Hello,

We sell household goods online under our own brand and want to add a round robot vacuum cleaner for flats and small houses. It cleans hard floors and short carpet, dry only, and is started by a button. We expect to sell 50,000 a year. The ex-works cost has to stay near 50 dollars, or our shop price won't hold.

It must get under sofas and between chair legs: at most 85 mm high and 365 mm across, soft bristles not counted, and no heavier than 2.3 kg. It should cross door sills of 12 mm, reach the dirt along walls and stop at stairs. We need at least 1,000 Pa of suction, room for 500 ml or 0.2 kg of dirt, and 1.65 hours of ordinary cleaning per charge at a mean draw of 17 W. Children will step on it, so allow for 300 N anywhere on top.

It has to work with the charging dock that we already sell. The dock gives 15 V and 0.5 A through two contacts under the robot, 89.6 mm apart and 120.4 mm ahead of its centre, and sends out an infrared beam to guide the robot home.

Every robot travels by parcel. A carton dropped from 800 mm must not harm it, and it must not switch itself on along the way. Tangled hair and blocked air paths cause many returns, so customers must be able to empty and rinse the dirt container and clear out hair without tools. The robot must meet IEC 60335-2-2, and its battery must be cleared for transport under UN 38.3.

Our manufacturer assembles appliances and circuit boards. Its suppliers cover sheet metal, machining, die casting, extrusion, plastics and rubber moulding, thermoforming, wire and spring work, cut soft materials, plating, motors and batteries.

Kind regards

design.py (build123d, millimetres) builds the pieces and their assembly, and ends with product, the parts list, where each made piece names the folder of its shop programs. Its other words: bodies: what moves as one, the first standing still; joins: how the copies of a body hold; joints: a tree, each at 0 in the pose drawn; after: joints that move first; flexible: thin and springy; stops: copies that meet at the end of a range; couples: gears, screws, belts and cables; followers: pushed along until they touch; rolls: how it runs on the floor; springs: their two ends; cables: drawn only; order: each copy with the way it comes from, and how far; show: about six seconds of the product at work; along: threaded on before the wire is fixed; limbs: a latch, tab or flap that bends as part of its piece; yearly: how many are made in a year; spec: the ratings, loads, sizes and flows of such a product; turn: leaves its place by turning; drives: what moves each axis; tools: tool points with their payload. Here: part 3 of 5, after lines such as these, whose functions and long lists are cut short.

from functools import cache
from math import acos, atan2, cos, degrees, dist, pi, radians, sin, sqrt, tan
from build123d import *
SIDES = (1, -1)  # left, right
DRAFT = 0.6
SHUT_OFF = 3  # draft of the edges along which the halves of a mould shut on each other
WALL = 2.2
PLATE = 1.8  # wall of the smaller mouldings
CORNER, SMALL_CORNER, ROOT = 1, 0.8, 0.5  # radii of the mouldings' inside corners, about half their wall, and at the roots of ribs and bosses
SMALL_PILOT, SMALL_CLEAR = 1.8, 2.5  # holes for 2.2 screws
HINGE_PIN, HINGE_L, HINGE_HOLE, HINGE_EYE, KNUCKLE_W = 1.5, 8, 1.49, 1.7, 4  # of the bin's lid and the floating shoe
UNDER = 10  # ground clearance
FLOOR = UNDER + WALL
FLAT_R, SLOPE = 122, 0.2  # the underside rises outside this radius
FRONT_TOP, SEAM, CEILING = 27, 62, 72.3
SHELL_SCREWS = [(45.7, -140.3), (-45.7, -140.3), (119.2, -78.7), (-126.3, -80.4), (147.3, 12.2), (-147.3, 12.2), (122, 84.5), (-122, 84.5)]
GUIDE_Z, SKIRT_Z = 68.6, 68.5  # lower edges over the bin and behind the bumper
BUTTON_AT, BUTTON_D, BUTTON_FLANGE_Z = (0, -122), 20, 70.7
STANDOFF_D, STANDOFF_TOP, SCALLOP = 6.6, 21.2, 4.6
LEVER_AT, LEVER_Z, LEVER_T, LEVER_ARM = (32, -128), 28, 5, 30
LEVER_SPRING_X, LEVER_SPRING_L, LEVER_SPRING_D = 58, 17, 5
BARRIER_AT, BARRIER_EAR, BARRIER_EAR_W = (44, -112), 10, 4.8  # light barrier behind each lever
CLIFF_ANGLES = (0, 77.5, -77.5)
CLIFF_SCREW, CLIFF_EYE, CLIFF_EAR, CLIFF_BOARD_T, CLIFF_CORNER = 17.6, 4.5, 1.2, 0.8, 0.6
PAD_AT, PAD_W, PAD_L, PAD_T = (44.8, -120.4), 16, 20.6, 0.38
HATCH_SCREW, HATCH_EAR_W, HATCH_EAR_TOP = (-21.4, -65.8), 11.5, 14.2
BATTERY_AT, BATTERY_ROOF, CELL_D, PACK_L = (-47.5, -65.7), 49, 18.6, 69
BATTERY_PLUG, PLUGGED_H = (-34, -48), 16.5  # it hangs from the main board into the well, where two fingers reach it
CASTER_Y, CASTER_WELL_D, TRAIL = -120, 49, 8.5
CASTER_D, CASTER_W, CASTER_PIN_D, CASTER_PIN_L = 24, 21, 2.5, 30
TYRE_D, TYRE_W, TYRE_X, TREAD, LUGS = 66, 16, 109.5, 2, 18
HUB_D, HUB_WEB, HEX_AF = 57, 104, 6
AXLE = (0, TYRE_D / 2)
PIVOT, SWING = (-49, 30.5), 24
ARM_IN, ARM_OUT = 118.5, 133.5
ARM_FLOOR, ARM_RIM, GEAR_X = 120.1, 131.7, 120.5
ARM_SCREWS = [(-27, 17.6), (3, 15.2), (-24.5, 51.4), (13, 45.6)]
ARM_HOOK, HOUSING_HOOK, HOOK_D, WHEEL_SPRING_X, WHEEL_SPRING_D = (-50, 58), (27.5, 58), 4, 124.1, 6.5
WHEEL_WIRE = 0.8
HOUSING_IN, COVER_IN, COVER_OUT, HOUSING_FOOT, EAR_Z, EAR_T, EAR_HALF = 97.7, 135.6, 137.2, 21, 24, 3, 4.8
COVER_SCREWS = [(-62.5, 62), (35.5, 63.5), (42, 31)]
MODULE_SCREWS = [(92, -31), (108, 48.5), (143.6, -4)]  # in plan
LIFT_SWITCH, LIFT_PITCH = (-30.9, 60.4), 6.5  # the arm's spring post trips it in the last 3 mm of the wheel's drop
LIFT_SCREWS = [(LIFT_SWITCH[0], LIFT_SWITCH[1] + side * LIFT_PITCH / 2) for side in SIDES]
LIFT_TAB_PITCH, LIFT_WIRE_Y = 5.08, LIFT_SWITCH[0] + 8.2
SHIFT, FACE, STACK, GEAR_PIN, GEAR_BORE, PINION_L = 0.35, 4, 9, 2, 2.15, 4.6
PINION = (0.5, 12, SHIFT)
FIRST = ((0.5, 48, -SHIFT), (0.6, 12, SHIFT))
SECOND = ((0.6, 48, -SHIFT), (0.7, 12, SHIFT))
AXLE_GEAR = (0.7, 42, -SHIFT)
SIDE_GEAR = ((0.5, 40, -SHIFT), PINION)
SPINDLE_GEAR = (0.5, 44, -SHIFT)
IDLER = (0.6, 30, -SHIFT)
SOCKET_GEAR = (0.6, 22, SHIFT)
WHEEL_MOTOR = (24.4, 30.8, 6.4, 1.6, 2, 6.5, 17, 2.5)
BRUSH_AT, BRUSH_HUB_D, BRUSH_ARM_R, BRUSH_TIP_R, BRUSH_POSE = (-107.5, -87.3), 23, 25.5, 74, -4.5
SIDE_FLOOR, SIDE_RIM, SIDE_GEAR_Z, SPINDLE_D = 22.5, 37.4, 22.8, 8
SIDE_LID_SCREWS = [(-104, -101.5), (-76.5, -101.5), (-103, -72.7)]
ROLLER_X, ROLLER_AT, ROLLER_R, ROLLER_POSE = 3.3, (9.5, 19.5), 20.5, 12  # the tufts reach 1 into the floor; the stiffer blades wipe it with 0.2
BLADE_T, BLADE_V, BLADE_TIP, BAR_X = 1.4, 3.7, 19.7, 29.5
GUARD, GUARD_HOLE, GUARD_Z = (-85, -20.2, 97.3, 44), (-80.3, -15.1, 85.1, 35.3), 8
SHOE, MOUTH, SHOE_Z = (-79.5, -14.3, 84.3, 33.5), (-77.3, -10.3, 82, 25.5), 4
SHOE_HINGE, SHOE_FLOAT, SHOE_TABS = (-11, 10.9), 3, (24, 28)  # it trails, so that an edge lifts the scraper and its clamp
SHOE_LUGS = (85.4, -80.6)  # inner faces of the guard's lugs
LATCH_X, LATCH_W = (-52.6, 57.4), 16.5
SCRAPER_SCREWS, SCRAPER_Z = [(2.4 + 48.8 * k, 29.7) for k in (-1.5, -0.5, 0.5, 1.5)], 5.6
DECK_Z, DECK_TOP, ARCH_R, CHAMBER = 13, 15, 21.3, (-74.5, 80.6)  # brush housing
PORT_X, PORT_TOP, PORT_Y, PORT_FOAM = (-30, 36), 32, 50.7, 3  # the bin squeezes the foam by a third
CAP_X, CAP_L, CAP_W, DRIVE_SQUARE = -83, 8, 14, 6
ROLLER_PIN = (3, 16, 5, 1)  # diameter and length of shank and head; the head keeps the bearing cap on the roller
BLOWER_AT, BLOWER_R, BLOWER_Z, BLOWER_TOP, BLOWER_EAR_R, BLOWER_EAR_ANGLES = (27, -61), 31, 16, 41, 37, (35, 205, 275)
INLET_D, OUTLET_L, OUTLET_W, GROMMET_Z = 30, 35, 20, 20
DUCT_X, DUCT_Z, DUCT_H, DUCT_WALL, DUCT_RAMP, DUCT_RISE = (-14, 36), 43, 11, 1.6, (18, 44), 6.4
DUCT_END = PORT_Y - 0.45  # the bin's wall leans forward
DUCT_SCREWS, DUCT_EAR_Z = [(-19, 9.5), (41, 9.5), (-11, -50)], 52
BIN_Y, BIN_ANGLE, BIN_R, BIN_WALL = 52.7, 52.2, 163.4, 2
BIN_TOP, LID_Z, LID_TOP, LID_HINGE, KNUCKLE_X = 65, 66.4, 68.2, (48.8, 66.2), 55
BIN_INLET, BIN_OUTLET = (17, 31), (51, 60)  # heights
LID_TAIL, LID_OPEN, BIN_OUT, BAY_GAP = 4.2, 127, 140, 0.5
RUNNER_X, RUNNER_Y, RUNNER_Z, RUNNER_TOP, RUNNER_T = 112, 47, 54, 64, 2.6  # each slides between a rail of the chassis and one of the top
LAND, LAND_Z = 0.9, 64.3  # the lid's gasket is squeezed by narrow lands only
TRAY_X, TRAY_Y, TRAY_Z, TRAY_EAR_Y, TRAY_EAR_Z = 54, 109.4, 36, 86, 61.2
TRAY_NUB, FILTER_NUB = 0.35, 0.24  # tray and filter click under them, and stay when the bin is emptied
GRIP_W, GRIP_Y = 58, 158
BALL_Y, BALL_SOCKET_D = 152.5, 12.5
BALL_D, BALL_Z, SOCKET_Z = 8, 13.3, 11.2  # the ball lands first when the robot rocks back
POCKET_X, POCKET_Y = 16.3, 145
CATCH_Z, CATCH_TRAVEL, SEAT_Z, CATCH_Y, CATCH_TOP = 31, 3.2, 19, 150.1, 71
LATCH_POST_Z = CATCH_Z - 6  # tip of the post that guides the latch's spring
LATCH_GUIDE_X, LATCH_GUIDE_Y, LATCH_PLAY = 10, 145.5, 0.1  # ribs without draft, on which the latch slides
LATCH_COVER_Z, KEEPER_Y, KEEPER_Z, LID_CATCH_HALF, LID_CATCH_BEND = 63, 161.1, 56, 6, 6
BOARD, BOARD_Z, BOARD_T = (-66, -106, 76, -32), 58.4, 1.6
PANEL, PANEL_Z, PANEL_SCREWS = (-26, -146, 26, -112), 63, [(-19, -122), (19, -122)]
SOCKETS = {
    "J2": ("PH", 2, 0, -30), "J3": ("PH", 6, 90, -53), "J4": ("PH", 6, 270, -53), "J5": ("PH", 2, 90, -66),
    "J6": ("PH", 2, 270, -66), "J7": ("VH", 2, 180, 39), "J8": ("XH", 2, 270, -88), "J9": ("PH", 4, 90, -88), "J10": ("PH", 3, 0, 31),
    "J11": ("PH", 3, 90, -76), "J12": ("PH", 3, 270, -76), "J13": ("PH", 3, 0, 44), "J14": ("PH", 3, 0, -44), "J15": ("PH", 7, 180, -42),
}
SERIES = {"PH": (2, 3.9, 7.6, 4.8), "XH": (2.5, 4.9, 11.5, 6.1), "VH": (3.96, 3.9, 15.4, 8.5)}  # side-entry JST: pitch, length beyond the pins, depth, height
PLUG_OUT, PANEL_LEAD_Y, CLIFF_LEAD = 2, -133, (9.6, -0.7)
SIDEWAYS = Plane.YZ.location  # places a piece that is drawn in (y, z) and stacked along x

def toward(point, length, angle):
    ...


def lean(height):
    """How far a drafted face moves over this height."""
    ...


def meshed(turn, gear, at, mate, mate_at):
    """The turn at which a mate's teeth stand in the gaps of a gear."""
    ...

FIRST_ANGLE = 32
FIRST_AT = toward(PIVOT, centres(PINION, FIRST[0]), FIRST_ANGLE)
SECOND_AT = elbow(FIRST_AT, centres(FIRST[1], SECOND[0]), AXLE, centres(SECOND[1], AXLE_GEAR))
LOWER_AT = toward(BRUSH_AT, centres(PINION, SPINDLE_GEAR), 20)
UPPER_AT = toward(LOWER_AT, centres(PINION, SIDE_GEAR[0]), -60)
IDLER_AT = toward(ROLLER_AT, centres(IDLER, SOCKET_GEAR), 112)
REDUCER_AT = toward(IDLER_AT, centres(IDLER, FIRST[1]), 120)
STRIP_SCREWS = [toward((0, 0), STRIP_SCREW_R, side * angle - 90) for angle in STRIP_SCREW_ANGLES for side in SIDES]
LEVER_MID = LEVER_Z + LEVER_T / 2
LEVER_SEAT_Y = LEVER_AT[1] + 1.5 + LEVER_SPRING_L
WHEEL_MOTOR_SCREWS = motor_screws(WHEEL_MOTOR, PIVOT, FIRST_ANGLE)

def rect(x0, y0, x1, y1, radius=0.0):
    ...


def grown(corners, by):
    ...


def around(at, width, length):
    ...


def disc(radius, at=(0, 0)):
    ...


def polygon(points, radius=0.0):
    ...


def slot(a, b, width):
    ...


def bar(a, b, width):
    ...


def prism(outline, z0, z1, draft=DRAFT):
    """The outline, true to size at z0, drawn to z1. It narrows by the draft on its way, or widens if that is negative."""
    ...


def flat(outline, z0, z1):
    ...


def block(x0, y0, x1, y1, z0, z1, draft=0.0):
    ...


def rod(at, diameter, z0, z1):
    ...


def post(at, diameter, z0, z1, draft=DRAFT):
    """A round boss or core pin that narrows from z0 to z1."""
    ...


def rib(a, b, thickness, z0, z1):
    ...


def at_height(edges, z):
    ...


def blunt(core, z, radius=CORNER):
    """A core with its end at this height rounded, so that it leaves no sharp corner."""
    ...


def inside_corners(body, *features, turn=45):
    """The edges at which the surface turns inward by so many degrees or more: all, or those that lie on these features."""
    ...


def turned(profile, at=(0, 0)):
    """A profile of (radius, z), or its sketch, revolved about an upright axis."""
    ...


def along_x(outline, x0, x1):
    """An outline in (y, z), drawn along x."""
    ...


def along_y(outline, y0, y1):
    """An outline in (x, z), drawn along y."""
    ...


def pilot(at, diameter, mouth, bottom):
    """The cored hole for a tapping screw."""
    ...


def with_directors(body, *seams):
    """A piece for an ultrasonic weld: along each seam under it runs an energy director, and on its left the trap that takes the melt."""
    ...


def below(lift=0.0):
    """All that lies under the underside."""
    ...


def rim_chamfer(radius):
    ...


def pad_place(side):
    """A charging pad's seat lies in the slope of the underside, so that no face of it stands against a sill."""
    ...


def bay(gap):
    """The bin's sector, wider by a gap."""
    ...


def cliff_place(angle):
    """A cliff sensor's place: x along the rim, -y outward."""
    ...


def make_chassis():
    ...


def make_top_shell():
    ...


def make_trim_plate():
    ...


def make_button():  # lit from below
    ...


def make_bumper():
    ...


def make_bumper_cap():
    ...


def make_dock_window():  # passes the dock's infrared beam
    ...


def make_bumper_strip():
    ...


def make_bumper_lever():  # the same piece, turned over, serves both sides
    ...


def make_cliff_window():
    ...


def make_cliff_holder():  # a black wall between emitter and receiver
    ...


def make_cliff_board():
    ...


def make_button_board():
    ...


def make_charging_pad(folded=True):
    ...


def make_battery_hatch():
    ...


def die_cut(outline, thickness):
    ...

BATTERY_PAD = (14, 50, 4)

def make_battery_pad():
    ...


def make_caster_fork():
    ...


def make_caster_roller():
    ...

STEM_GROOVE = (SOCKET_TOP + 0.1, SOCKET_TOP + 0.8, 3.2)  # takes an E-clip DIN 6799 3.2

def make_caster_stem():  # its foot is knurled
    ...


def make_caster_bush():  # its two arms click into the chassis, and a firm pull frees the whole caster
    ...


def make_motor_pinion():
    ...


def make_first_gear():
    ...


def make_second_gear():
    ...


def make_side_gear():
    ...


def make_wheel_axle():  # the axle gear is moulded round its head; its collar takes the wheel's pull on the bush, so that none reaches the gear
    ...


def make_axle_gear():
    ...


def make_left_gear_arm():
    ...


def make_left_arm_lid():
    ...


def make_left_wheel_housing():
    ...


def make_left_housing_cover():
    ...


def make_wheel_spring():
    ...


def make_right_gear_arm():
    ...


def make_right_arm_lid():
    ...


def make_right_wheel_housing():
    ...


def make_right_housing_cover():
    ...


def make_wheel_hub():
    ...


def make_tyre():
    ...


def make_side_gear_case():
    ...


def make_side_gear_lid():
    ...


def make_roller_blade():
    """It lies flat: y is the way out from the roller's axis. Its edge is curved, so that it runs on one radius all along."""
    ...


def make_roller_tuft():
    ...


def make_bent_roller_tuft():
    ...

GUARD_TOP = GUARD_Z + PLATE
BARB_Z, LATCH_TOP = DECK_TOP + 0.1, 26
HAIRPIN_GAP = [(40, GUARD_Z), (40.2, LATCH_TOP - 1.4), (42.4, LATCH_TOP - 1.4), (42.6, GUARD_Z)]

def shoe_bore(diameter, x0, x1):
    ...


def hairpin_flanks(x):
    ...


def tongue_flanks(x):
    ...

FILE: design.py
def make_brush_guard():
    rim_top, (hinge_y, _) = DECK_Z - 0.1, SHOE_HINGE
    with BuildPart() as guard:
        with BuildSketch(Plane.XY.offset(GUARD_Z)):
            add(rect(*GUARD, 0.6))
            add(rect(*GUARD_HOLE, 0.6), mode=Mode.SUBTRACT)
            for x in LATCH_X:
                add(rect(x - LATCH_W / 2 - 1.2, 40, x + LATCH_W / 2 + 1.2, 46), mode=Mode.SUBTRACT)
        extrude(amount=PLATE)
        # rim, lugs for the shoe's pins, and a rib under the roller's bearing cap
        add([
            rib((GUARD[0] + 0.4, GUARD[1] + 1), (80, GUARD[1] + 1), 1.5, GUARD_TOP, rim_top),
            rib((GUARD[0] + 0.4, 37), (GUARD[2] - 0.4, 37), 1.5, GUARD_TOP, rim_top),
            *[block(x, hinge_y - 2, x + side * KNUCKLE_W, hinge_y + 2, GUARD_TOP, rim_top, DRAFT) for side, x in zip(SIDES, SHOE_LUGS)],
            block(CAP_X + 0.3, ROLLER_AT[0] - 5, GUARD_HOLE[0] - 0.3, ROLLER_AT[0] + 5, GUARD_TOP, ROLLER_AT[1] - CAP_W / 2 - 0.05),
        ])
        add([shoe_bore(HINGE_HOLE, x, x + side * KNUCKLE_W) for side, x in zip(SIDES, SHOE_LUGS)], mode=Mode.SUBTRACT)
        for x in LATCH_X:
            front = GUARD[1]
            add(along_x(polygon([(front + 0.1, GUARD_TOP), (front + 2, GUARD_TOP), (front + 1.9, 13.8), (front - 2.4, 13.8), (front - 2.4, FLOOR + 0.7), (front - 1, FLOOR + 0.1), (front, FLOOR + 0.1)]), x - 6, x + 6) & tongue_flanks(x))  # tongue
            # hairpin spring with its thumb piece and barb
            hairpin = [(38.3, GUARD_Z), *HAIRPIN_GAP, (44.1, GUARD_Z), (43.8, LATCH_TOP - 0.8), (43, LATCH_TOP), (39.6, LATCH_TOP), (38.8, LATCH_TOP - 0.8)]
            add(along_x(polygon(hairpin), x - 10, x + 10) & hairpin_flanks(x))
            add(block(x - LATCH_W / 2 + 0.15, 43, x + LATCH_W / 2 - 0.15, 46.8, GUARD_Z, GUARD_TOP))
            add(along_x(polygon([(43.5, BARB_Z), (45.2, BARB_Z), (45.2, BARB_Z + 0.5), (43.5, BARB_Z + 3)]), x - 6, x + 6))
    return guard.part


SHOE_TOP, SHOE_ENDS = 8.6, [(MOUTH[2], SHOE[2], 88.3), (MOUTH[0], SHOE[0], -83.5)]
RAMP_TOP, TAB_TOP = 10.6, GUARD_TOP + 1.15


def make_floating_shoe():
    hinge_y, (tab_front, tab_rear) = SHOE_HINGE[0], SHOE_TABS
    ramp = [(MOUTH[3], SCRAPER_Z), (SHOE[3], SCRAPER_Z), (SHOE[3], SHOE_TOP), (SHOE[3] - 0.1, RAMP_TOP), (28.3, RAMP_TOP), (27, 8.2), (MOUTH[3], 6.3)]
    tongue = [(28.3, RAMP_TOP), (30.8, RAMP_TOP), (30.7, DECK_Z + 0.2), (29.5, DECK_Z + 0.2)]  # rises and falls inside the housing's wall
    hollow = [(27.2, SCRAPER_Z - 1), (31.9, SCRAPER_Z - 1), (31.8, RAMP_TOP - 1.5), (29.2, RAMP_TOP - 1.5), (27.2, SCRAPER_Z)]
    with BuildPart() as shoe:
        add(flat(rect(*SHOE) - rect(MOUTH[0], MOUTH[1], MOUTH[2], 40), SHOE_Z, SHOE_TOP))
        add(along_x(polygon([(SHOE[1] - 1, SHOE_Z - 1), (SHOE[1] + 3, SHOE_Z - 1), (SHOE[1] - 1, SHOE_Z + 3)]), -90, 90), mode=Mode.SUBTRACT)  # rides up over edges
        add([along_x(polygon(ramp), MOUTH[0] - 1, MOUTH[2] + 1), along_x(polygon(tongue), CHAMBER[0] + 0.6, CHAMBER[1] - 0.6)])
        room = along_x(polygon(hollow), MOUTH[0], MOUTH[2]) & block(MOUTH[0] + 0.2, 20, MOUTH[2] - 0.2, 40, SHOE_Z, 12, 1)
        add(room - [block(x - 2.3, 20, x + 2.3, 40, 12, SHOE_Z, DRAFT) for x, _ in SCRAPER_SCREWS], mode=Mode.SUBTRACT)
        for side in SIDES:  # two bars keep cords out
            x = ROLLER_X + side * BAR_X
            add(along_x(polygon([(MOUTH[1] - 1, SHOE_Z), (17, SHOE_Z), (21.6, SCRAPER_Z + 0.2), (26.8, SCRAPER_Z + 0.2), (26.8, 7.2), (20, 7.2), (16, 6.4), (MOUTH[1] - 1, 6.4)]), x - 1.2, x + 1.2))
        for inner, outer, end in SHOE_ENDS:  # ears for the hinge pins, and resting tabs
            add([
                block(inner, hinge_y - 2.2, outer, hinge_y + 2.2, SHOE_TOP, DECK_Z - 0.2, DRAFT),
                block(inner, tab_front - 0.4, outer, tab_rear, SHOE_TOP, TAB_TOP, 2),
                block((inner + outer) / 2, tab_front, end, tab_rear, GUARD_TOP, TAB_TOP),
                block((inner + outer) / 2, tab_front + 0.1, outer + (end - outer) / 20, tab_rear - 0.1, GUARD_TOP + 0.5, SHOE_Z, 1),
            ])
            add(shoe_bore(HINGE_EYE, inner, outer), mode=Mode.SUBTRACT)
        add([pilot(at, SMALL_PILOT, SCRAPER_Z, CLAMP_SEAT + SCRAPER_SCREW[1] + 0.5) for at in SCRAPER_SCREWS], mode=Mode.SUBTRACT)
    return shoe.part


SCRAPER_X = (MOUTH[0] + 0.3, MOUTH[2] - 0.3)
SCRAPER_LIP, SCRAPER_KNEE = (18.8, 0.7), (22.3, 1.8)
CLAMP_Z, CLAMP_SEAT, CLAMP_TOP = 3, 3.2, SCRAPER_Z - 1
SCRAPER_SCREW = (2.2, 6.5, 3.8)  # countersunk, so that no steel stands out toward the floor: thread, length, head


def make_scraper():
    y, z = SCRAPER_LIP
    with BuildPart() as scraper:
        add(along_x(polygon([(y, z), (y + 0.6, z - 0.6), SCRAPER_KNEE, (MOUTH[3] + 0.3, CLAMP_TOP), (SHOE[3], CLAMP_TOP), (SHOE[3], SCRAPER_Z), (MOUTH[3], SCRAPER_Z)]), *SCRAPER_X))
        add([rod(at, SMALL_CLEAR, 0, 10) for at in SCRAPER_SCREWS], mode=Mode.SUBTRACT)
    return scraper.part


def make_scraper_clamp():
    head = SCRAPER_SCREW[2] / 2
    seat = [(0, 0), (2.9, 0), (2.9, CLAMP_SEAT), (head, CLAMP_SEAT), (SMALL_CLEAR / 2, CLAMP_SEAT + head - SMALL_CLEAR / 2), (SMALL_CLEAR / 2, 10), (0, 10)]
    with BuildPart() as clamp:
        add(along_x(polygon([(24.5, CLAMP_Z), (SHOE[3], CLAMP_Z), (SHOE[3], CLAMP_TOP), (MOUTH[3] + 0.3, CLAMP_TOP), (24.5, CLAMP_Z + 0.55)]), *SCRAPER_X))
        add([turned(seat, at) for at in SCRAPER_SCREWS], mode=Mode.SUBTRACT)
    return clamp.part


# Air duct


def duct_level(z):
    """A line in (y, z) that follows the duct up its ramp."""
    return [(-100, z), (DUCT_RAMP[0], z), (DUCT_RAMP[1], z + DUCT_RISE), (70, z + DUCT_RISE)]


def duct_layer(z0, z1):
    return along_x(polygon(duct_level(z0) + duct_level(z1)[::-1]), -40, 70)


def duct_plan(inset, end):
    (left, right), (x, y), half = DUCT_X, BLOWER_AT, 22
    corners = [(x - half + inset, y - half + inset), (x + half - inset, y - half + inset), (x + half - inset, -43 - inset * 0.4), (right - inset, -30 - inset * 0.4),
               (right - inset, 100), (left + inset, 100), (left + inset, -38 + inset * 0.4), (x - half + inset, -57 + inset * 0.4)]
    return polygon(corners, 8 - inset / 2) & rect(-50, -100, 70, end)


DUCT_TOP = DUCT_Z + DUCT_H


def duct_room():
    return prism(duct_plan(DUCT_WALL, 60), DUCT_TOP + DUCT_RISE + 1, DUCT_Z) & duct_layer(DUCT_Z + DUCT_WALL, DUCT_TOP + 5)


def duct_mouth():
    """The channel's end, which flares toward the lid."""
    return block(DUCT_X[0] + DUCT_WALL, DUCT_END - 1, DUCT_X[1] - DUCT_WALL, 60, DUCT_Z + DUCT_WALL + DUCT_RISE, DUCT_TOP + DUCT_RISE + 1, -SHUT_OFF)


def make_air_duct():
    high = DUCT_TOP + DUCT_RISE
    with BuildPart() as duct:
        add(prism(duct_plan(0, DUCT_END - 0.5), high, DUCT_Z) & duct_layer(DUCT_Z, DUCT_TOP))
        add(block(DUCT_X[0] - 3, DUCT_END - 1.8, DUCT_X[1] + 3, DUCT_END, high, DUCT_Z + DUCT_RISE - 3, DRAFT))
        add([flat(slot(at, (10, at[1]), 6), DUCT_EAR_Z, DUCT_TOP) for at in DUCT_SCREWS])
        add(duct_room(), mode=Mode.SUBTRACT)
        fillet(inside_corners(duct.part, duct_room()), SMALL_CORNER)
        add([duct_mouth(), rod(BLOWER_AT, INLET_D, DUCT_Z - 1, DUCT_TOP), *[rod(at, SMALL_CLEAR, DUCT_Z, high) for at in DUCT_SCREWS]], mode=Mode.SUBTRACT)
    return duct.part


def make_duct_lid():
    high = DUCT_TOP + DUCT_RISE
    with BuildPart() as lid:
        add(flat(duct_plan(0, DUCT_END - 0.5), DUCT_Z, 70) & duct_layer(DUCT_TOP, DUCT_TOP + DUCT_WALL))
        add(block(DUCT_X[0] - 3, DUCT_END - 1.8, DUCT_X[1] + 3, DUCT_END, high, high + 3))
        add(flat(duct_plan(DUCT_WALL + 0.2, DUCT_RAMP[0] - 2) - duct_plan(DUCT_WALL + 1.2, 30), DUCT_TOP - 1, DUCT_TOP))  # tongue that places it for welding
    inset = 0.55
    rim = (Pos(0, 0, DUCT_TOP) * duct_plan(inset, DUCT_RAMP[0])).edges().sort_by(Axis.Y)[:-1]
    line = [*duct_level(DUCT_TOP)[1:3], (DUCT_END - 0.5, DUCT_TOP + DUCT_RISE)]
    ramps = [Edge.make_line((x, *a), (x, *b)) for x in (DUCT_X[0] + inset, DUCT_X[1] - inset) for a, b in zip(line, line[1:])]
    edges = Wire([*rim, *ramps]).order_edges()
    return with_directors(lid.part, Wire(edges if (edges[0] @ 0).X < 0 else [edge.reversed() for edge in edges[::-1]]))


def make_blower_gasket():
    return die_cut(disc(INLET_D / 2 + 5) - disc(INLET_D / 2), 3)


def make_exhaust_foam():
    """A collar that quiets the blower's outlet and leaves it open."""
    height = BLOWER_TOP - BLOWER_Z
    return die_cut(rect(*around((0, 0), OUTLET_W + 8, height + 2), 2) - rect(*around((0, 0), OUTLET_W - 3, height - 4.5), 2), 6)


def make_port_gasket():
    """A narrow frame round each port, drawn in (x, z). It is of soft open-cell polyurethane, 15 kPa when squeezed by a third: 14 N on the bin."""
    width = 3
    openings = [(PORT_X[0] - 0.4, DECK_TOP + 0.4, PORT_X[1] + 0.4, PORT_TOP + 0.4), (DUCT_X[0] + DUCT_WALL, BIN_OUTLET[0], DUCT_X[1] - DUCT_WALL, BIN_OUTLET[1] + 0.4)]
    link = rect(*around((sum(DUCT_X) / 2, (PORT_TOP + BIN_OUTLET[0]) / 2), width, BIN_OUTLET[0] - PORT_TOP - width))
    return die_cut(link + [rect(*grown(opening, width), 1.5 + width) - rect(*opening, 1.5) for opening in openings], PORT_FOAM)


# Dust bin: it holds about 660 ml when filled to the filter's top

TRAY = (-TRAY_X, BIN_Y + BIN_WALL - lean(BIN_TOP - UNDER) + 1.35, TRAY_X, TRAY_Y)  # its gasket fills the gap to the front wall
TRAY_EARS = (-TRAY_X - 4.6, BIN_Y + 5, TRAY_X + 4.6, TRAY_EAR_Y)
FILTER, FILTER_Z, FILTER_H = grown(TRAY, -2.05), TRAY_Z + 3.6, 10


def bin_plan(inset):
    return bay(-inset) & disc(BIN_R - inset)


def bin_ports(y0=BIN_Y - 3):
    return [along_y(rect(PORT_X[0], BIN_INLET[0], PORT_X[1], BIN_INLET[1], 2), y0, BIN_Y + 4), along_y(rect(DUCT_X[0] + 2, BIN_OUTLET[0], DUCT_X[1] - 2, BIN_OUTLET[1], 2), y0, BIN_Y + 4)]


def hinge_bore(side, diameter, x0, x1):
    return along_x(disc(diameter / 2, LID_HINGE), side * x0, side * x1)


def finger_grip(more=0.0):
    end = GRIP_Y + 2 * more  # inside, its roof runs into the rear wall
    wedge = along_x(polygon([(FLAT_R, 5), (FLAT_R, UNDER + more), (end, 21 + 1.3 * more), (end + 0.4, 5)]), -40, 40)
    return wedge & prism(polygon([(-27 - more, 110), (27 + more, 110), (GRIP_W / 2 + more, end + 4), (-GRIP_W / 2 - more, end + 4)]), 5, 30, 3)


def latch_notch(more=0.0):
    return block(-13.3 - more, 159, 13.3 + more, 170, CATCH_Z - CATCH_TRAVEL - more, BIN_TOP + 1, -SHUT_OFF)


def make_dust_bin():
    ball, (hinge_y, hinge_z) = (0, BALL_Y), LID_HINGE
    with BuildPart() as tub:
        add(prism(bin_plan(0), UNDER, BIN_TOP, -DRAFT))
        # runners with ramped noses, the wings that brace them, and knuckles for the lid
        runner = [(RUNNER_Y, RUNNER_TOP), (RUNNER_Y, RUNNER_TOP - 3), (RUNNER_Y + 12, RUNNER_Z), (89, RUNNER_Z), (89, RUNNER_TOP)]
        wing = [(KNUCKLE_X, hinge_y - 2.2), (KNUCKLE_X + KNUCKLE_W, hinge_y - 2.2), (RUNNER_X, RUNNER_Y + 14), (RUNNER_X, 89), (KNUCKLE_X, 89)]
        for side in SIDES:
            x0, x1 = side * KNUCKLE_X, side * (KNUCKLE_X + KNUCKLE_W)
            add([
                along_x(polygon(runner), -120, 120) & rib((side * RUNNER_X, RUNNER_Y - 1), (side * RUNNER_X, 90), RUNNER_T, RUNNER_TOP, RUNNER_Z),
                flat(polygon([(side * x, y) for x, y in wing]), RUNNER_TOP - PLATE, RUNNER_TOP),
                along_x(disc(2.2, LID_HINGE) + rect(hinge_y - 2.2, SEAM + 1, hinge_y + 2.2, hinge_z), x0, x1) & block(x0, hinge_y - 2.2, x1, hinge_y + 2.2, SEAM + 1, 70, DRAFT),
            ])
        fillet(at_height(inside_corners(tub.part), RUNNER_TOP - PLATE).filter_by(lambda edge: edge.length > 10), CORNER)
        pocket_wall = prism(rect(-POCKET_X - 2.7, POCKET_Y - 2.7, POCKET_X + 2.7, 170), UNDER, BIN_TOP + 2)
        backings = [flat(rect(side * 104, 75, side * 140, 122) & (bay(1) - bay(-14)), 0, 30) & below(BIN_WALL + 1.2) for side in SIDES]  # over the grip slots
        ribs = [rib((side * (TRAY_X + 0.8), BIN_Y + 0.3), (side * (TRAY_X + 0.8), 90), 2.3, UNDER + 1, BIN_TOP) for side in SIDES]  # they carry the filter tray
        room = prism(bin_plan(BIN_WALL), UNDER, BIN_TOP + 1, -DRAFT) - below(BIN_WALL) - finger_grip(BIN_WALL) - pocket_wall - backings - ribs
        pocket = prism(disc(BIN_R - BIN_WALL) & rect(-POCKET_X + 0.55, POCKET_Y + 0.55, POCKET_X - 0.55, 170), UNDER, BIN_TOP + 1, -DRAFT) - below(BIN_WALL) - finger_grip(BIN_WALL)
        for core in (room, pocket):
            add(core, mode=Mode.SUBTRACT)
            fillet(inside_corners(tub.part, core, turn=30), CORNER)
        add([latch_notch(), below(), rim_chamfer(BIN_R), finger_grip(), *bin_ports()], mode=Mode.SUBTRACT)
        add([block(side * LATCH_GUIDE_X - 0.6, POCKET_Y - 1, side * LATCH_GUIDE_X + 0.6, LATCH_GUIDE_Y, 22, LATCH_COVER_Z) for side in SIDES])
        add(flat(latch_cover_plan(0.05), LATCH_COVER_Z, BIN_TOP + 1), mode=Mode.SUBTRACT)
        # the filter tray's seats in both ribs; its gasket pushes its ears under their nubs
        y, z = TRAY_EAR_Y, TRAY_EAR_Z + PLATE
        seat = [(BIN_Y + BIN_WALL + 0.5, TRAY_EAR_Z), (y, TRAY_EAR_Z), (y, z), (y - TRAY_NUB, z + TRAY_NUB), (y - TRAY_NUB, z + 0.6), (y + 0.3, LAND_Z), (y + 0.3, BIN_TOP + 1), (BIN_Y + BIN_WALL + 0.5, BIN_TOP + 1)]
        add([along_x(polygon(seat), side * TRAY_X, side * (TRAY_X + 5)) for side in SIDES], mode=Mode.SUBTRACT)
        add(flat(bin_plan(LAND - lean(BIN_TOP - UNDER)), LAND_Z, BIN_TOP + 1) - pocket_wall, mode=Mode.SUBTRACT)
        # socket of the rear support
        add(post(ball, BALL_SOCKET_D + 0.3, 26, SOCKET_Z))
        add(turned([(0, SOCKET_Z - 1), (5, SOCKET_Z - 1), (5, SOCKET_Z + 0.4), (3.55, SOCKET_Z + 0.4), (BALL_D / 2 + 0.2, BALL_Z - 0.4), (BALL_D / 2 + 0.3, 27), (0, 27)], ball), mode=Mode.SUBTRACT)
        # three grip slots under each corner
        corner = polygon([(106, 80), (135, 80), (135, 120), (106, 120)]) & disc(BIN_R - 1.5)
        slots = [(bay(-1.6 - 3.9 * k) - bay(-4.1 - 3.9 * k)) & corner for k in range(3)]
        add([flat(outline if side > 0 else outline.mirror(Plane.YZ), 0, 30) & below(1.8) for outline in slots for side in SIDES], mode=Mode.SUBTRACT)
        add([hinge_bore(side, HINGE_HOLE, KNUCKLE_X - 0.2, 70) for side in SIDES], mode=Mode.SUBTRACT)
    return tub.part


def latch_cover_plan(more=0.0):
    return rect(-POCKET_X - 1 - more, POCKET_Y - 1 - more, POCKET_X + 1 + more, 175) & disc(BIN_R - 0.45 + more)


LID_EYE_X = KNUCKLE_X + KNUCKLE_W - HINGE_L - 0.6


def lid_plan():
    return (bay(1.3) & disc(BIN_R + 0.1)) - [rect(side * (KNUCKLE_X - 0.3), 40, side * (KNUCKLE_X + KNUCKLE_W + 0.3), BIN_Y - 0.8) for side in SIDES]


def catch_flanks():
    return block(-LID_CATCH_HALF, 150, LID_CATCH_HALF, KEEPER_Y + 1.8, LID_Z, KEEPER_Z - 3, SHUT_OFF)


def make_bin_lid():
    hinge_y, hinge_z = LID_HINGE
    back, barb = KEEPER_Y - 0.3, KEEPER_Z - 0.1
    catch = [(back - 1.1, LID_Z), (back, LID_Z), (back - 0.1, barb), (KEEPER_Y + 0.6, barb), (KEEPER_Y + 0.6, barb - 0.5), (back - 0.1, barb - 2.4), (back - 0.95, barb - 2.4)]
    with BuildPart() as lid:
        with BuildSketch(Plane.XY.offset(LID_Z)):
            add(lid_plan())
            add(rect(-8.6, POCKET_Y, 8.6, CATCH_Y + 1.2, 0.5), mode=Mode.SUBTRACT)  # for the bin's latch
            add(rect(-LID_CATCH_HALF - 0.5, back, LID_CATCH_HALF + 0.5, 170), mode=Mode.SUBTRACT)
        extrude(amount=LID_TOP - LID_Z)
        knuckle = disc(2, LID_HINGE) + rect(hinge_y, LID_Z, BIN_Y, LID_TOP) + slot(LID_HINGE, (hinge_y - LID_TAIL, hinge_z), 1.6)  # its tail stops the open lid
        add(along_x(knuckle, 0.3 - KNUCKLE_X, KNUCKLE_X - 0.3))
        add(along_x(polygon(catch), -9, 9) & catch_flanks())  # a finger in the latch's notch frees it
        add([rib((x, 70), (x, 96), 1.3, LID_Z + 0.5, FILTER_Z + FILTER_H) for x in (FILTER[0] + 1.3, FILTER[2] - 1.3)])  # they press the filter's frame on its gasket
        add([hinge_bore(side, HINGE_EYE, LID_EYE_X, 70) for side in SIDES], mode=Mode.SUBTRACT)
    return lid.part


def make_lid_gasket():  # seals the bin's rim, the latch pocket's and the filter tray's; of the same soft foam, 13 N on the lid
    frame = lid_plan() - rect(-POCKET_X - 0.5, POCKET_Y - 0.5, POCKET_X + 0.5, 170)
    rooms = bin_plan(BIN_WALL + 1) - rect(-POCKET_X - 4, POCKET_Y - 4, POCKET_X + 4, 170) - rect(-TRAY_X - 1, 0, TRAY_X + 1, TRAY_Y + 1)
    return die_cut(frame - rooms - rect(*grown(TRAY, -2.5), 2), 2)


def lid_catch_slot():
    return rect(-LID_CATCH_HALF - 0.5, KEEPER_Y - 3, LID_CATCH_HALF + 0.5, KEEPER_Y + 0.7)


def keeper_flanks():
    return block(-LID_CATCH_HALF - 0.4, KEEPER_Y - 2.9, LID_CATCH_HALF + 0.4, 170, BIN_TOP, KEEPER_Z, SHUT_OFF)


def make_latch_cover():  # it lies flush in the pocket's rim, and its bar keeps the lid's catch
    nose = [(KEEPER_Y, KEEPER_Z), (BIN_R - 0.8, KEEPER_Z), (BIN_R - 0.8, BIN_TOP), (KEEPER_Y + 0.7, BIN_TOP)]
    with BuildPart() as cover:
        with BuildSketch(Plane.XY.offset(LATCH_COVER_Z)):
            add(latch_cover_plan())
            add([rect(-8.3, 140, 8.3, CATCH_Y + 0.2), lid_catch_slot()], mode=Mode.SUBTRACT)
        extrude(amount=BIN_TOP - LATCH_COVER_Z)
        add(prism((disc(BIN_R + 0.4) - disc(BIN_R - 1.4)) & rect(-POCKET_X, 0, POCKET_X, 170), BIN_TOP, KEEPER_Z, 1) & latch_notch(-0.2))
        add(along_x(polygon(nose), -9, 9) & keeper_flanks())
    x, y = POCKET_X + 0.65, POCKET_Y - 0.65
    seams = [[(side * 8.6, y, LATCH_COVER_Z), (side * x, y, LATCH_COVER_Z), (side * x, KEEPER_Y - 0.5, LATCH_COVER_Z)][::side] for side in SIDES]
    return with_directors(cover.part, *[Wire.make_polygon(seam, close=False) for seam in seams])

def make_bin_latch():  # pressed down, it frees the bin
    half, front = POCKET_X - 0.5, LATCH_GUIDE_Y + LATCH_PLAY
    tooth = [(front + 0.4, CATCH_Z + 1), (CATCH_Y + 0.35, CATCH_Z + 1), (CATCH_Y, CATCH_TOP), (CATCH_Y - 0.5, CATCH_TOP), (front + 0.4, GUIDE_Z - 0.4)]  # a ramp of 37 degrees
    with BuildPart() as latch:
        with BuildSketch(Plane.XY.offset(CATCH_Z)) as plate:
            add(disc(BIN_R - BIN_WALL + lean(CATCH_Z - UNDER) - LATCH_PLAY) & rect(-half, front, half, 170))
            fillet(plate.vertices(), CORNER + LATCH_PLAY)  # it clears the pocket's corners
            add(disc(BIN_R + 0.2) & rect(-13, front, 13, 170))
        extrude(amount=2)
        add(prism((rect(-half, front, half, 170, CORNER + LATCH_PLAY) & rect(-20, 0, 20, 159)) - rect(2 - half, front + 2.3, half - 2, 170), CATCH_Z + 2, LATCH_COVER_Z))
        pad = [(front + 0.05, LATCH_COVER_Z), (front + 0.05, LATCH_COVER_Z - 2), (front + 1, LATCH_COVER_Z - 6), (front + 1, LATCH_COVER_Z)]  # it bears on the pocket's rib, right under the tooth
        add([along_x(polygon(pad), side * LATCH_GUIDE_X - 1, side * LATCH_GUIDE_X + 1) for side in SIDES])
        add([along_x(polygon(tooth), x - 2, x + 2) & block(x - 1.3, 140, x + 1.3, 152, CATCH_Z + 1, CATCH_TOP + 1, DRAFT) for x in (-7, 0, 7)])
        fillet(inside_corners(latch.part).filter_by(lambda edge: edge.length > 10), SMALL_CORNER)
        add([post((0, BALL_Y), 4.4, CATCH_Z, LATCH_POST_Z), *[block(-9, y, 9, y + 1, CATCH_Z + 2, CATCH_Z + 2.5) for y in (154, 157, 160)]])
    return latch.part


def make_spring_seat():  # pressed in over the ball
    radius, foot = BALL_D / 2 + 0.3, BALL_Z + BALL_D / 2 + 0.1
    with BuildPart() as seat:
        with BuildSketch(Plane.XZ):
            Polygon((0, foot), (radius - 0.3, foot), (radius - 0.03, foot + 0.3), (radius + 0.04, 26), (5.6, 26), (5.6, 27.2), (3.35, 27.2), (3.25, SEAT_Z), (0, SEAT_Z), align=None)
        revolve(axis=Axis.Z)
    return seat.part


def tray_notch(more=0.0):
    return block(DUCT_X[0] + 2 - more, 50, DUCT_X[1] - 2 + more, 58, BIN_OUTLET[0] - more, BIN_TOP + 1, -SHUT_OFF)


def make_filter_tray():
    with BuildPart() as tray:
        add(prism(rect(*TRAY, 3), BIN_TOP, TRAY_Z))
        add(flat(rect(*TRAY_EARS), TRAY_EAR_Z, TRAY_EAR_Z + PLATE))
        room = blunt(prism(rect(*grown(TRAY, -1.6), 1.5), BIN_TOP, TRAY_Z + 1.6), TRAY_Z + 1.6, SMALL_CORNER)
        add([room, flat(rect(*grown(TRAY, -LAND), 3 - LAND), LAND_Z, BIN_TOP), tray_notch()], mode=Mode.SUBTRACT)
        # ribs beside the filter, with nubs that click over its frame
        x, z = FILTER[2], FILTER_Z + FILTER_H
        catch = [(x, TRAY_Z + 1), (x, z), (x - FILTER_NUB, z + FILTER_NUB), (x - FILTER_NUB, z + 0.8), (x + 0.6, z + 3.5), (x + 0.6, TRAY_Z + 1)]
        add([along_y(polygon([(side * u, v) for u, v in catch]), y - 1, y + 1) for side in SIDES for y in (FILTER[1] + 12, FILTER[3] - 12)])
        with BuildSketch(Plane.XY.offset(TRAY_Z)):
            with Locations((0, (TRAY[1] + TRAY[3]) / 2)):
                with GridLocations(14, 15, 7, 3):
                    Rectangle(12.4, 13.4)
        extrude(amount=2, mode=Mode.SUBTRACT)
    return tray.part


def make_prefilter():
    return die_cut(rect(*grown(FILTER, -2.9), 2), 3)


def make_filter_gasket():  # under the filter's frame
    return die_cut(rect(*FILTER, 2) - rect(*grown(FILTER, -2.8), 2), 3)


def make_tray_gasket():  # round the bin's outlet, drawn in (x, z) from the rim down
    sill = BIN_OUTLET[0] - BIN_TOP
    return die_cut(rect(DUCT_X[0] - 4, sill - 6, DUCT_X[1] + 4, 0) - rect(DUCT_X[0] + 2, sill, DUCT_X[1] - 2, 5, 2), 2)


FLAP = (PORT_X[1] - PORT_X[0] + 4, 20, 0.5)  # keeps the dirt in when the blower stops


def make_bin_flap():
    return die_cut(rect(-FLAP[0] / 2, -FLAP[1], FLAP[0] / 2, 0, 2), FLAP[2])


# Bought parts


def screw(diameter, length, head, height, tip, point, flange=0.0):
    """Pan head with a cross recess; the shank points to -z."""
    rim = [(flange / 2, 0), (flange / 2, 0.6), (head / 2, 0.6)] if flange else [(head / 2, 0)]
    with BuildPart() as part:
        with BuildSketch(Plane.XZ):
            Polygon((0, -length), (tip / 2, -length), (diameter / 2, point - length), (diameter / 2, 0), *rim, (head / 2, 0.55 * height), (0.33 * head, height), (0, height), align=None)
        revolve(axis=Axis.Z)
        with Locations((0, 0, height)):
            Box(0.55 * head, 0.13 * head, 1.2 * height, mode=Mode.SUBTRACT)
            Box(0.13 * head, 0.55 * head, 1.2 * height, mode=Mode.SUBTRACT)
    return part.part


def tapping_screw(diameter, length, flange=0.0):
    return screw(diameter, length, round(1.9 * diameter, 1), 0.83 * diameter, 0.2 * diameter, 0.8 * diameter, flange)


def machine_screw(diameter, length):
    return screw(diameter, length, 2 * diameter, 0.82 * diameter, 0.75 * diameter, 0.12 * diameter)


def dowel(diameter, length):
    with BuildPart() as pin:
        Cylinder(diameter / 2, length, align=(Align.CENTER, Align.CENTER, Align.MIN))
        chamfer(pin.edges().filter_by(GeomType.CIRCLE), diameter / 10)
    return pin.part


def knurled_pin(diameter, length):  # the end that is pressed in stands on z = 0
    with BuildPart() as pin:
        add(dowel(diameter, length))
        with BuildSketch(Plane.XY.offset(diameter / 10)):
            with PolarLocations(diameter / 2 - 0.07, 10):
                Rectangle(0.2, 0.15)
        extrude(amount=1.4)
    return pin.part


def make_roller_pin():  # the end that is pressed in stands on z = 0
    diameter, length, head, height = ROLLER_PIN
    with BuildPart() as pin:
        add([dowel(diameter, length + height), rod((0, 0), head, length, length + height)])
    return pin.part


def make_scraper_screw():
    """Countersunk head with a cross recess; its top lies on z = 0."""
    diameter, length, head = SCRAPER_SCREW
    with BuildPart() as part:
        with BuildSketch(Plane.XZ):
            Polygon((0, -length), (diameter / 2 - 0.3, -length), (diameter / 2, 0.3 - length), (diameter / 2, (diameter - head) / 2), (head / 2, 0), (0, 0), align=None)
        revolve(axis=Axis.Z)
        Box(0.5 * head, 0.13 * head, 1.8, mode=Mode.SUBTRACT)
        Box(0.13 * head, 0.5 * head, 1.8, mode=Mode.SUBTRACT)
    return part.part


def tube(outside, inside, length, edge=0.0):
    with BuildPart() as part:
        with BuildSketch():
            Circle(outside / 2)
            Circle(inside / 2, mode=Mode.SUBTRACT)
        extrude(amount=length)
        if edge:
            chamfer(part.edges().filter_by(GeomType.CIRCLE), edge)
    return part.part


def make_clip():
    with BuildPart() as clip:
        with BuildSketch():
            Circle(3.5)
            Circle(STEM_GROOVE[2] / 2, mode=Mode.SUBTRACT)
            Polygon((0, -1.35), (4, -1.5), (4, 1.5), (0, 1.35), align=None, mode=Mode.SUBTRACT)
        extrude(amount=0.6)
    return clip.part


def motor_can(motor):
    """The front seats on z = 0, the can lies at -z and the screws along y."""
    diameter, length, boss, boss_height, shaft, _, pitch, thread = motor
    with BuildPart() as can:
        add(rod((0, 0), diameter, 0, 3 - length))
        fillet(can.edges().group_by(Axis.Z)[-1], 0.9)
        add([rod((0, 0), diameter - 1, 3 - length, -length), rod((0, 0), boss, 0, boss_height), rod((0, 0), 6, -length, -length - 1.5)])
        add([block(*around((side * diameter / 3, 0), 0.4, 2.4), -length, -length - 2) for side in SIDES])  # terminals
        add([rod((0, 0), shaft + 0.04, boss_height, -length - 2), *[rod((0, side * pitch / 2), thread, 0, -5) for side in SIDES]], mode=Mode.SUBTRACT)
    return can.part


def motor_rotor(motor, magnet=False):
    length, shaft, reach = motor[1], motor[4], motor[5]
    with BuildPart() as rotor:
        add(rod((0, 0), shaft, reach, -length - (6 if magnet else 1.5)))
        chamfer(rotor.edges().group_by(Axis.Z)[-1], 0.2)
        if magnet:
            add(rod((0, 0), 13, -length - 3.8, -length - 6))
    return rotor.part


def make_encoder_board():  # soldered on the wheel motor's terminals
    back = -WHEEL_MOTOR[1] - 2
    with BuildPart() as board:
        add(rod((0, 0), WHEEL_MOTOR[0] - 1, back, back - 1.2))
        add([Rot(0, 0, angle) * block(7.2, -2, 8.8, 2, back - 1.2, back - 4) for angle in (135, 225)])  # Hall sensors
        add(block(7, -6, 10, 6, back - 1.2, back - 6))  # socket
        add(rod((0, 0), 4, back, back - 2), mode=Mode.SUBTRACT)
    return board.part


def make_blower_case():
    wall = 1.5
    with BuildPart() as case:
        add(flat(disc(BLOWER_R) + rect(0, -BLOWER_R, OUTLET_L, OUTLET_W - BLOWER_R), BLOWER_Z, BLOWER_TOP))
        add([flat(slot((0, 0), toward((0, 0), BLOWER_EAR_R, angle), 10.4), GROMMET_Z + 1.9, GROMMET_Z + 3.7) for angle in BLOWER_EAR_ANGLES])
        add(flat(disc(BLOWER_R - wall) + rect(0, wall - BLOWER_R, OUTLET_L + 1, OUTLET_W - BLOWER_R - wall), BLOWER_Z + wall, BLOWER_TOP - wall), mode=Mode.SUBTRACT)
        add(rod((0, 0), 28, BLOWER_Z + 1, 25))  # stator and driver
        add([rod((0, 0), INLET_D, BLOWER_TOP - 2, BLOWER_TOP), rod((0, 0), 3.04, BLOWER_Z + 2, 25)], mode=Mode.SUBTRACT)
        add([rod(toward((0, 0), BLOWER_EAR_R, angle), 6.4, BLOWER_Z, BLOWER_TOP) for angle in BLOWER_EAR_ANGLES], mode=Mode.SUBTRACT)
    return case.part


def make_impeller():
    with BuildPart() as impeller:
        add(turned([(0, BLOWER_Z + 2.1), (1.5, BLOWER_Z + 2.1), (1.5, 25.1), (4, 25.1), (4, 26), (26, 26), (26, 27.2), (10, 27.6), (3, 33), (0, 33)]))
        with PolarLocations(0, 9):
            add(flat(bar((13, 0), toward((0, 0), 25, 42), 1), 26.5, 37))
        add(turned([(INLET_D / 2, 36.8), (26, 36.8), (26, 37.8), (INLET_D / 2, 38.8)]))
    return impeller.part


def make_grommet():
    with BuildPart() as grommet:
        with BuildSketch(Plane.XZ):
            Polygon((2.15, 0), (4.5, 0), (4.5, 1.9), (3.2, 1.9), (3.2, 3.7), (4.5, 3.7), (4.5, 5.6), (2.15, 5.6), align=None)
        revolve(axis=Axis.Z)
    return grommet.part


PACK_H = CELL_D * (1 + sqrt(3) / 2)


def make_battery():  # three 18650 cells in a sleeve
    radius = CELL_D / 2
    with BuildPart() as pack:
        with BuildSketch(Plane.XZ):
            Polygon((-radius, radius), (radius, radius), (0, PACK_H - radius), align=None)
            offset(amount=radius)
        extrude(amount=PACK_L / 2, both=True)
    return pack.part


def make_hepa_filter():
    x0, y0, x1, y1 = grown(FILTER, -1.5)
    folds = [(x0 + (x1 - x0) * k / 40, 1 + (FILTER_H - 3) * (k % 2)) for k in range(41)]
    with BuildPart() as hepa:
        add(flat(rect(*FILTER, 2) - rect(*grown(FILTER, -2)), 0, FILTER_H))
        add(along_y(polygon(folds + [(x, z + 2) for x, z in folds[::-1]]), y0, y1))
        add(along_x(polygon([(y0, FILTER_H - 1), (y1, FILTER_H - 1), (y1, FILTER_H), (y1 - 16, FILTER_H + 11), (y0 + 16, FILTER_H + 11), (y0, FILTER_H)]), -0.6, 0.6))  # pull tab
    return hepa.part


def make_light_barrier():
    with BuildPart() as barrier:
        add(block(-3, -8.5, 3, 2.5, -5, 5))
        add(flat(slot((0, 0), (-BARRIER_EAR, 0), BARRIER_EAR_W), -0.75, 0.75))
        add([block(-4, -9, 4, -2.5, -2, 2), rod((-BARRIER_EAR, 0), SMALL_CLEAR, -1, 1)], mode=Mode.SUBTRACT)
    return barrier.part


SWITCH_HINGE, SWITCH_T, SWITCH_FREE, SWITCH_PRESSED = (-5.4, 5.3), 5.8, 12.5, 1


def make_lift_switch():
    with BuildPart() as case:
        add(block(-6.4, -1.5, 6.4, 5, 0, SWITCH_T))
        chamfer(case.edges().filter_by(Axis.Z), 0.4)
        add([block(x - 0.25, -5, x + 0.25, -1.5, 2.3, 3.5) for x in (-LIFT_TAB_PITCH, 0, LIFT_TAB_PITCH)])  # terminals
        add([rod((side * LIFT_PITCH / 2, 0), 2.1, 0, SWITCH_T) for side in SIDES] + [rod(SWITCH_HINGE, 1.3, 1.2, 4.6)], mode=Mode.SUBTRACT)
    return case.part


def make_lift_switch_lever():  # free while the wheel is on the floor
    with BuildPart() as lever:
        add([rod(SWITCH_HINGE, 1.2, 1.3, 4.5), flat(bar(SWITCH_HINGE, toward(SWITCH_HINGE, 10.8, SWITCH_FREE), 0.3), 1.3, 4.5)])
    return lever.part


def make_tact_switch():
    with BuildPart() as body:
        add(block(-3, -3, 3, 3, 0, 3.5))
        add([block(-4.5, y - 0.35, 4.5, y + 0.35, 0, 0.3) for y in (-2.25, 2.25)])
        add(rod((0, 0), 3.7, 2.2, 3.5), mode=Mode.SUBTRACT)
    return body.part


def make_tact_plunger():
    with BuildPart() as plunger:
        add(rod((0, 0), 3.5, 2.7, 5))
        chamfer(plunger.edges().group_by(Axis.Z)[-1], 0.15)
    return plunger.part


def plugged_socket(series, pins):
    """A keyed side-entry JST socket with its lead's plug in it; its mouth lies on y = 0 and faces -y."""
    pitch, more, depth, height = SERIES[series]
    half = (pitch * (pins - 1) + more) / 2
    with BuildPart() as socket:
        add([block(-half, 0, half, depth, 0, height), block(0.3 - half, -PLUG_OUT, half - 0.3, 0, 0.6, height - 0.6)])
        add(block(-half / 2, 0, half / 2, depth / 2, height - 0.5, height), mode=Mode.SUBTRACT)  # keyway
    return socket.part


def make_battery_plug():  # a top-entry JST VH socket about its middle pin, hanging from z = 0 with the pack's plug in it
    with BuildPart() as socket:
        add([block(-3.7, -5.9, 4.8, 5.9, 0, -3.2), block(-2, -5.9, 4.4, 5.9, -3.2, -PLUGGED_H)])
        add([block(-3.7, -4.7, -2, 4.7, -3.2, -9.4), block(-5.2, -2.5, -3.7, 2.5, -6, 1.5 - PLUGGED_H), block(-3.7, -2.5, -2, 2.5, -10, -11.5)])  # key wall and latch
    return socket.part


# Places

UPSIDE_DOWN = Rot(180, 0, 0)
WHEEL_SPRING_Y = ARM_HOOK[0] - (HOOK_D + WHEEL_WIRE) / 2
WHEEL_SPRING_L = HOUSING_HOOK[0] - ARM_HOOK[0] + HOOK_D + WHEEL_WIRE  # over its hooks, which go round both posts
BUMPER_WIRE, LATCH_WIRE = 0.35, 0.6
LATCH_SPRING_D, LATCH_SPRING_L = 6.2, CATCH_Z - SEAT_Z


def upright(at, z, turn=0.0):
    return Pos(*at, z) * Rot(0, 0, turn)


def hanging(at, z, turn=0.0):
    return upright(at, z, turn) * UPSIDE_DOWN


def outward(side, at, x, turn=0.0):
    """On a cross axis through (y, z), with the piece's z toward that side."""
    return SIDEWAYS * (upright if side > 0 else hanging)(at, side * x, turn)


def inward(side, at, x, turn=0.0):
    return outward(side, at, x, turn) * UPSIDE_DOWN


def lift_switch_place(side):
    return SIDEWAYS * hanging(LIFT_SWITCH, COVER_IN if side > 0 else SWITCH_T - COVER_IN, -90)


def handed(side, at, z):
    """A flat piece on the left, or turned over on the right."""
    return Pos(side * at[0], at[1], z) * Rot(0, 90 - side * 90, 0)


def socket_place(reference):
    *_, turn, along = SOCKETS[reference]
    front, left, rear, right = (along, BOARD[1]), (BOARD[2], along), (along, BOARD[3]), (BOARD[0], along)
    return upright((front, left, rear, right)[turn // 90], BOARD_Z + BOARD_T, turn)


def sockets(series, pins):
    return [socket_place(reference) for reference, socket in SOCKETS.items() if socket[:2] == (series, pins)]


SECOND_TURN = meshed(0, AXLE_GEAR, AXLE, SECOND[1], SECOND_AT)
FIRST_TURN = meshed(SECOND_TURN, SECOND[0], SECOND_AT, FIRST[1], FIRST_AT)
LOWER_TURN = meshed(BRUSH_POSE, SPINDLE_GEAR, BRUSH_AT, PINION, LOWER_AT)
UPPER_TURN = meshed(LOWER_TURN, SIDE_GEAR[0], LOWER_AT, PINION, UPPER_AT)
IDLER_TURN = meshed(ROLLER_POSE, SOCKET_GEAR, ROLLER_AT, IDLER, IDLER_AT)
REDUCER_TURN = meshed(IDLER_TURN, IDLER, IDLER_AT, FIRST[1], REDUCER_AT)
MOTOR_FACE = ARM_IN - 0.2
CASTER = Pos(0, CASTER_Y, 0)
CASTER_AXIS = (CASTER_Y - TRAIL, CASTER_D / 2)
BRUSH = upright(BRUSH_AT, 0, BRUSH_POSE)
ROLLER = Pos(ROLLER_X, *ROLLER_AT) * Rot(ROLLER_POSE, 0, 0)
BLOWER = upright(BLOWER_AT, 0)
FLAP_TOP = (sum(PORT_X) / 2, BIN_Y + BIN_WALL - lean(TRAY_Z - 0.5 - UNDER) + FLAP[2], TRAY_Z - 0.5)

if __name__ == "__main__":
    big, small, short = tapping_screw(2.9, 9.5), tapping_screw(2.2, 9.5), tapping_screw(2.2, 6.5)
    flanged = tapping_screw(2.2, 6.5, 7)
    pinion_gear, first_gear, second_gear, axle_gear, side_gear = make_motor_pinion(), make_first_gear(), make_second_gear(), make_axle_gear(), make_side_gear()
    hub, tyre, window, holder, cliff_board = make_wheel_hub(), make_tyre(), make_cliff_window(), make_cliff_holder(), make_cliff_board()
    tuft, bent_tuft, blade, pad, lever, grommet = make_roller_tuft(), make_bent_roller_tuft(), make_roller_blade(), make_charging_pad(), make_bumper_lever(), make_grommet()
    pin, axle_pin, journal_pin, hinge_pin = *[knurled_pin(GEAR_PIN, length) for length in (14, 8, 10)], knurled_pin(HINGE_PIN, HINGE_L)
    assembly = Compound(children=[
        Location() * make_chassis(),  # Chassis-1
        Location() * make_top_shell(),  # Top shell-1
        *[hanging(at, SEAM - WALL) * big for at in SHELL_SCREWS],  # Shell screw
        Location() * make_trim_plate(),  # Trim plate-1
        upright(BUTTON_AT, 0) * make_button(),  # Button-1
        Pos(0, 0, PANEL_Z) * make_button_board(),  # Button board-1
        upright(BUTTON_AT, PANEL_Z + BOARD_T) * make_tact_switch(),  # Button switch-1
        upright(BUTTON_AT, PANEL_Z + BOARD_T) * make_tact_plunger(),  # Button switch plunger-1
        *[hanging(at, PANEL_Z) * short for at in PANEL_SCREWS],  # Button board screw
        Location() * make_bumper(),  # Bumper-1
        Location() * make_bumper_cap(),  # Bumper cap-1
        Location() * make_dock_window(),  # Dock window-1
        Location() * make_bumper_strip(),  # Bumper strip-1
        *[hanging(at, STANDOFF_TOP - 1.8) * short for at in STRIP_SCREWS],  # Strip screw
        *[handed(side, LEVER_AT, LEVER_MID) * lever for side in SIDES],  # Bumper lever
        *[upright((side * LEVER_AT[0], LEVER_AT[1]), LEVER_Z + LEVER_T + 0.2) * flanged for side in SIDES],  # Lever screw
        *[Pos(side * LEVER_SPRING_X, LEVER_SEAT_Y, LEVER_MID) * Rot(90, 0, 0) * tube(LEVER_SPRING_D, LEVER_SPRING_D - 2 * BUMPER_WIRE, LEVER_SPRING_L) for side in SIDES],  # Bumper spring
        *[handed(side, BARRIER_AT, LEVER_MID) * make_light_barrier() for side in SIDES],  # Bump sensor
        *[upright((side * (BARRIER_AT[0] - BARRIER_EAR), BARRIER_AT[1]), LEVER_MID + 0.75) * short for side in SIDES],  # Bump sensor screw
        *[cliff_place(angle) * window for angle in CLIFF_ANGLES[:2]],  # Cliff window
        cliff_place(CLIFF_ANGLES[2]) * window,  # Black cliff window-1
        *[cliff_place(angle) * holder for angle in CLIFF_ANGLES],  # Cliff holder
        *[cliff_place(angle) * Pos(0, 0, FRONT_TOP + CLIFF_EAR) * cliff_board for angle in CLIFF_ANGLES],  # Cliff board
        *[cliff_place(angle) * Pos(side * CLIFF_SCREW, 0, FRONT_TOP + CLIFF_EAR + CLIFF_BOARD_T) * short for angle in CLIFF_ANGLES for side in SIDES],  # Cliff screw
        *[pad_place(side) * Pos(0, 0, -PAD_T) * pad for side in SIDES],  # Charging pad
        upright(BATTERY_AT, UNDER + PLATE) * make_battery(),  # Battery-1
        Pos(BATTERY_AT[0], BATTERY_AT[1] - 4, BATTERY_ROOF - BATTERY_PAD[2]) * make_battery_pad(),  # Battery pad-1
        Location() * make_battery_hatch(),  # Battery hatch-1
        hanging(HATCH_SCREW, UNDER + 2.6) * big,  # Hatch screw-1
        CASTER * make_caster_fork(),  # Caster fork-1
        CASTER * make_caster_stem(),  # Caster stem-1
        CASTER * make_caster_bush(),  # Caster bush-1
        CASTER * upright((0, 0), STEM_GROOVE[0] + 0.05, 90) * make_clip(),  # Caster clip-1
        outward(1, CASTER_AXIS, 0) * make_caster_roller(),  # Caster roller-1
        outward(1, CASTER_AXIS, -CASTER_PIN_L / 2) * dowel(CASTER_PIN_D, CASTER_PIN_L),  # Caster pin-1
        SIDEWAYS * make_left_wheel_housing(),  # Left wheel housing-1
        SIDEWAYS * make_right_wheel_housing(),  # Right wheel housing-1
        SIDEWAYS * make_left_housing_cover(),  # Left housing cover-1
        SIDEWAYS * make_right_housing_cover(),  # Right housing cover-1
        *[outward(side, at, COVER_OUT) * small for side in SIDES for at in COVER_SCREWS],  # Cover screw
        *[Pos(side * x, y, EAR_Z + EAR_T) * big for side in SIDES for x, y in MODULE_SCREWS],  # Module screw
        SIDEWAYS * make_left_gear_arm(),  # Left gear arm-1
        SIDEWAYS * make_right_gear_arm(),  # Right gear arm-1
        SIDEWAYS * make_left_arm_lid(),  # Left arm lid-1
        SIDEWAYS * make_right_arm_lid(),  # Right arm lid-1
        *[outward(side, at, ARM_OUT) * small for side in SIDES for at in ARM_SCREWS],  # Arm screw
        *[outward(side, PIVOT, MOTOR_FACE, FIRST_ANGLE) * motor_can(WHEEL_MOTOR) for side in SIDES],  # Wheel motor
        *[outward(side, PIVOT, MOTOR_FACE) * motor_rotor(WHEEL_MOTOR, True) for side in SIDES],  # Wheel rotor
        *[outward(side, PIVOT, MOTOR_FACE, FIRST_ANGLE) * make_encoder_board() for side in SIDES],  # Wheel encoder
        *[outward(side, at, ARM_FLOOR) * machine_screw(2.5, 5) for side in SIDES for at in WHEEL_MOTOR_SCREWS],  # Wheel motor screw
        *[outward(side, PIVOT, ARM_FLOOR + 0.1, meshed(FIRST_TURN, FIRST[0], FIRST_AT, PINION, PIVOT)) * pinion_gear for side in SIDES],  # Motor pinion
        *[outward(side, FIRST_AT, GEAR_X, FIRST_TURN) * first_gear for side in SIDES],  # First gear
        *[inward(side, SECOND_AT, GEAR_X + STACK - 0.2, SECOND_TURN) * second_gear for side in SIDES],  # Second gear
        *[outward(side, AXLE, GEAR_X) * axle_gear for side in SIDES],  # Axle gear
        *[outward(side, AXLE, GEAR_X) * make_wheel_axle() for side in SIDES],  # Wheel axle
        *[outward(side, at, ARM_IN) * pin for side in SIDES for at in (FIRST_AT, SECOND_AT)],  # Gear pin
        *[inward(side, AXLE, ARM_OUT - 0.8) * axle_pin for side in SIDES],  # Axle pin
        *[inward(side, AXLE, GEAR_X - 0.2) * tube(12, 8, 8, 0.4) for side in SIDES],  # Axle bush
        *[outward(side, AXLE, TYRE_X) * hub for side in SIDES],  # Wheel hub
        *[outward(side, AXLE, TYRE_X) * tyre for side in SIDES],  # Tyre
        *[inward(side, AXLE, HUB_WEB) * screw(3, 8, 5.6, 2.4, 2.25, 0.36) for side in SIDES],  # Hub screw
        *[Pos(side * WHEEL_SPRING_X, WHEEL_SPRING_Y, ARM_HOOK[1]) * Rot(-90, 0, 90) * make_wheel_spring() for side in SIDES],  # Wheel spring
        *[lift_switch_place(side) * make_lift_switch() for side in SIDES],  # Lift switch
        *[lift_switch_place(side) * make_lift_switch_lever() for side in SIDES],  # Lift switch lever
        *[inward(side, at, COVER_IN - SWITCH_T) * tapping_screw(2, 10) for side in SIDES for at in LIFT_SCREWS],  # Lift switch screw
        Location() * make_side_gear_case(),  # Side gear case-1
        Location() * make_side_gear_lid(),  # Side gear lid-1
        *[upright(at, SIDE_RIM + PLATE) * small for at in SIDE_LID_SCREWS],  # Side lid screw
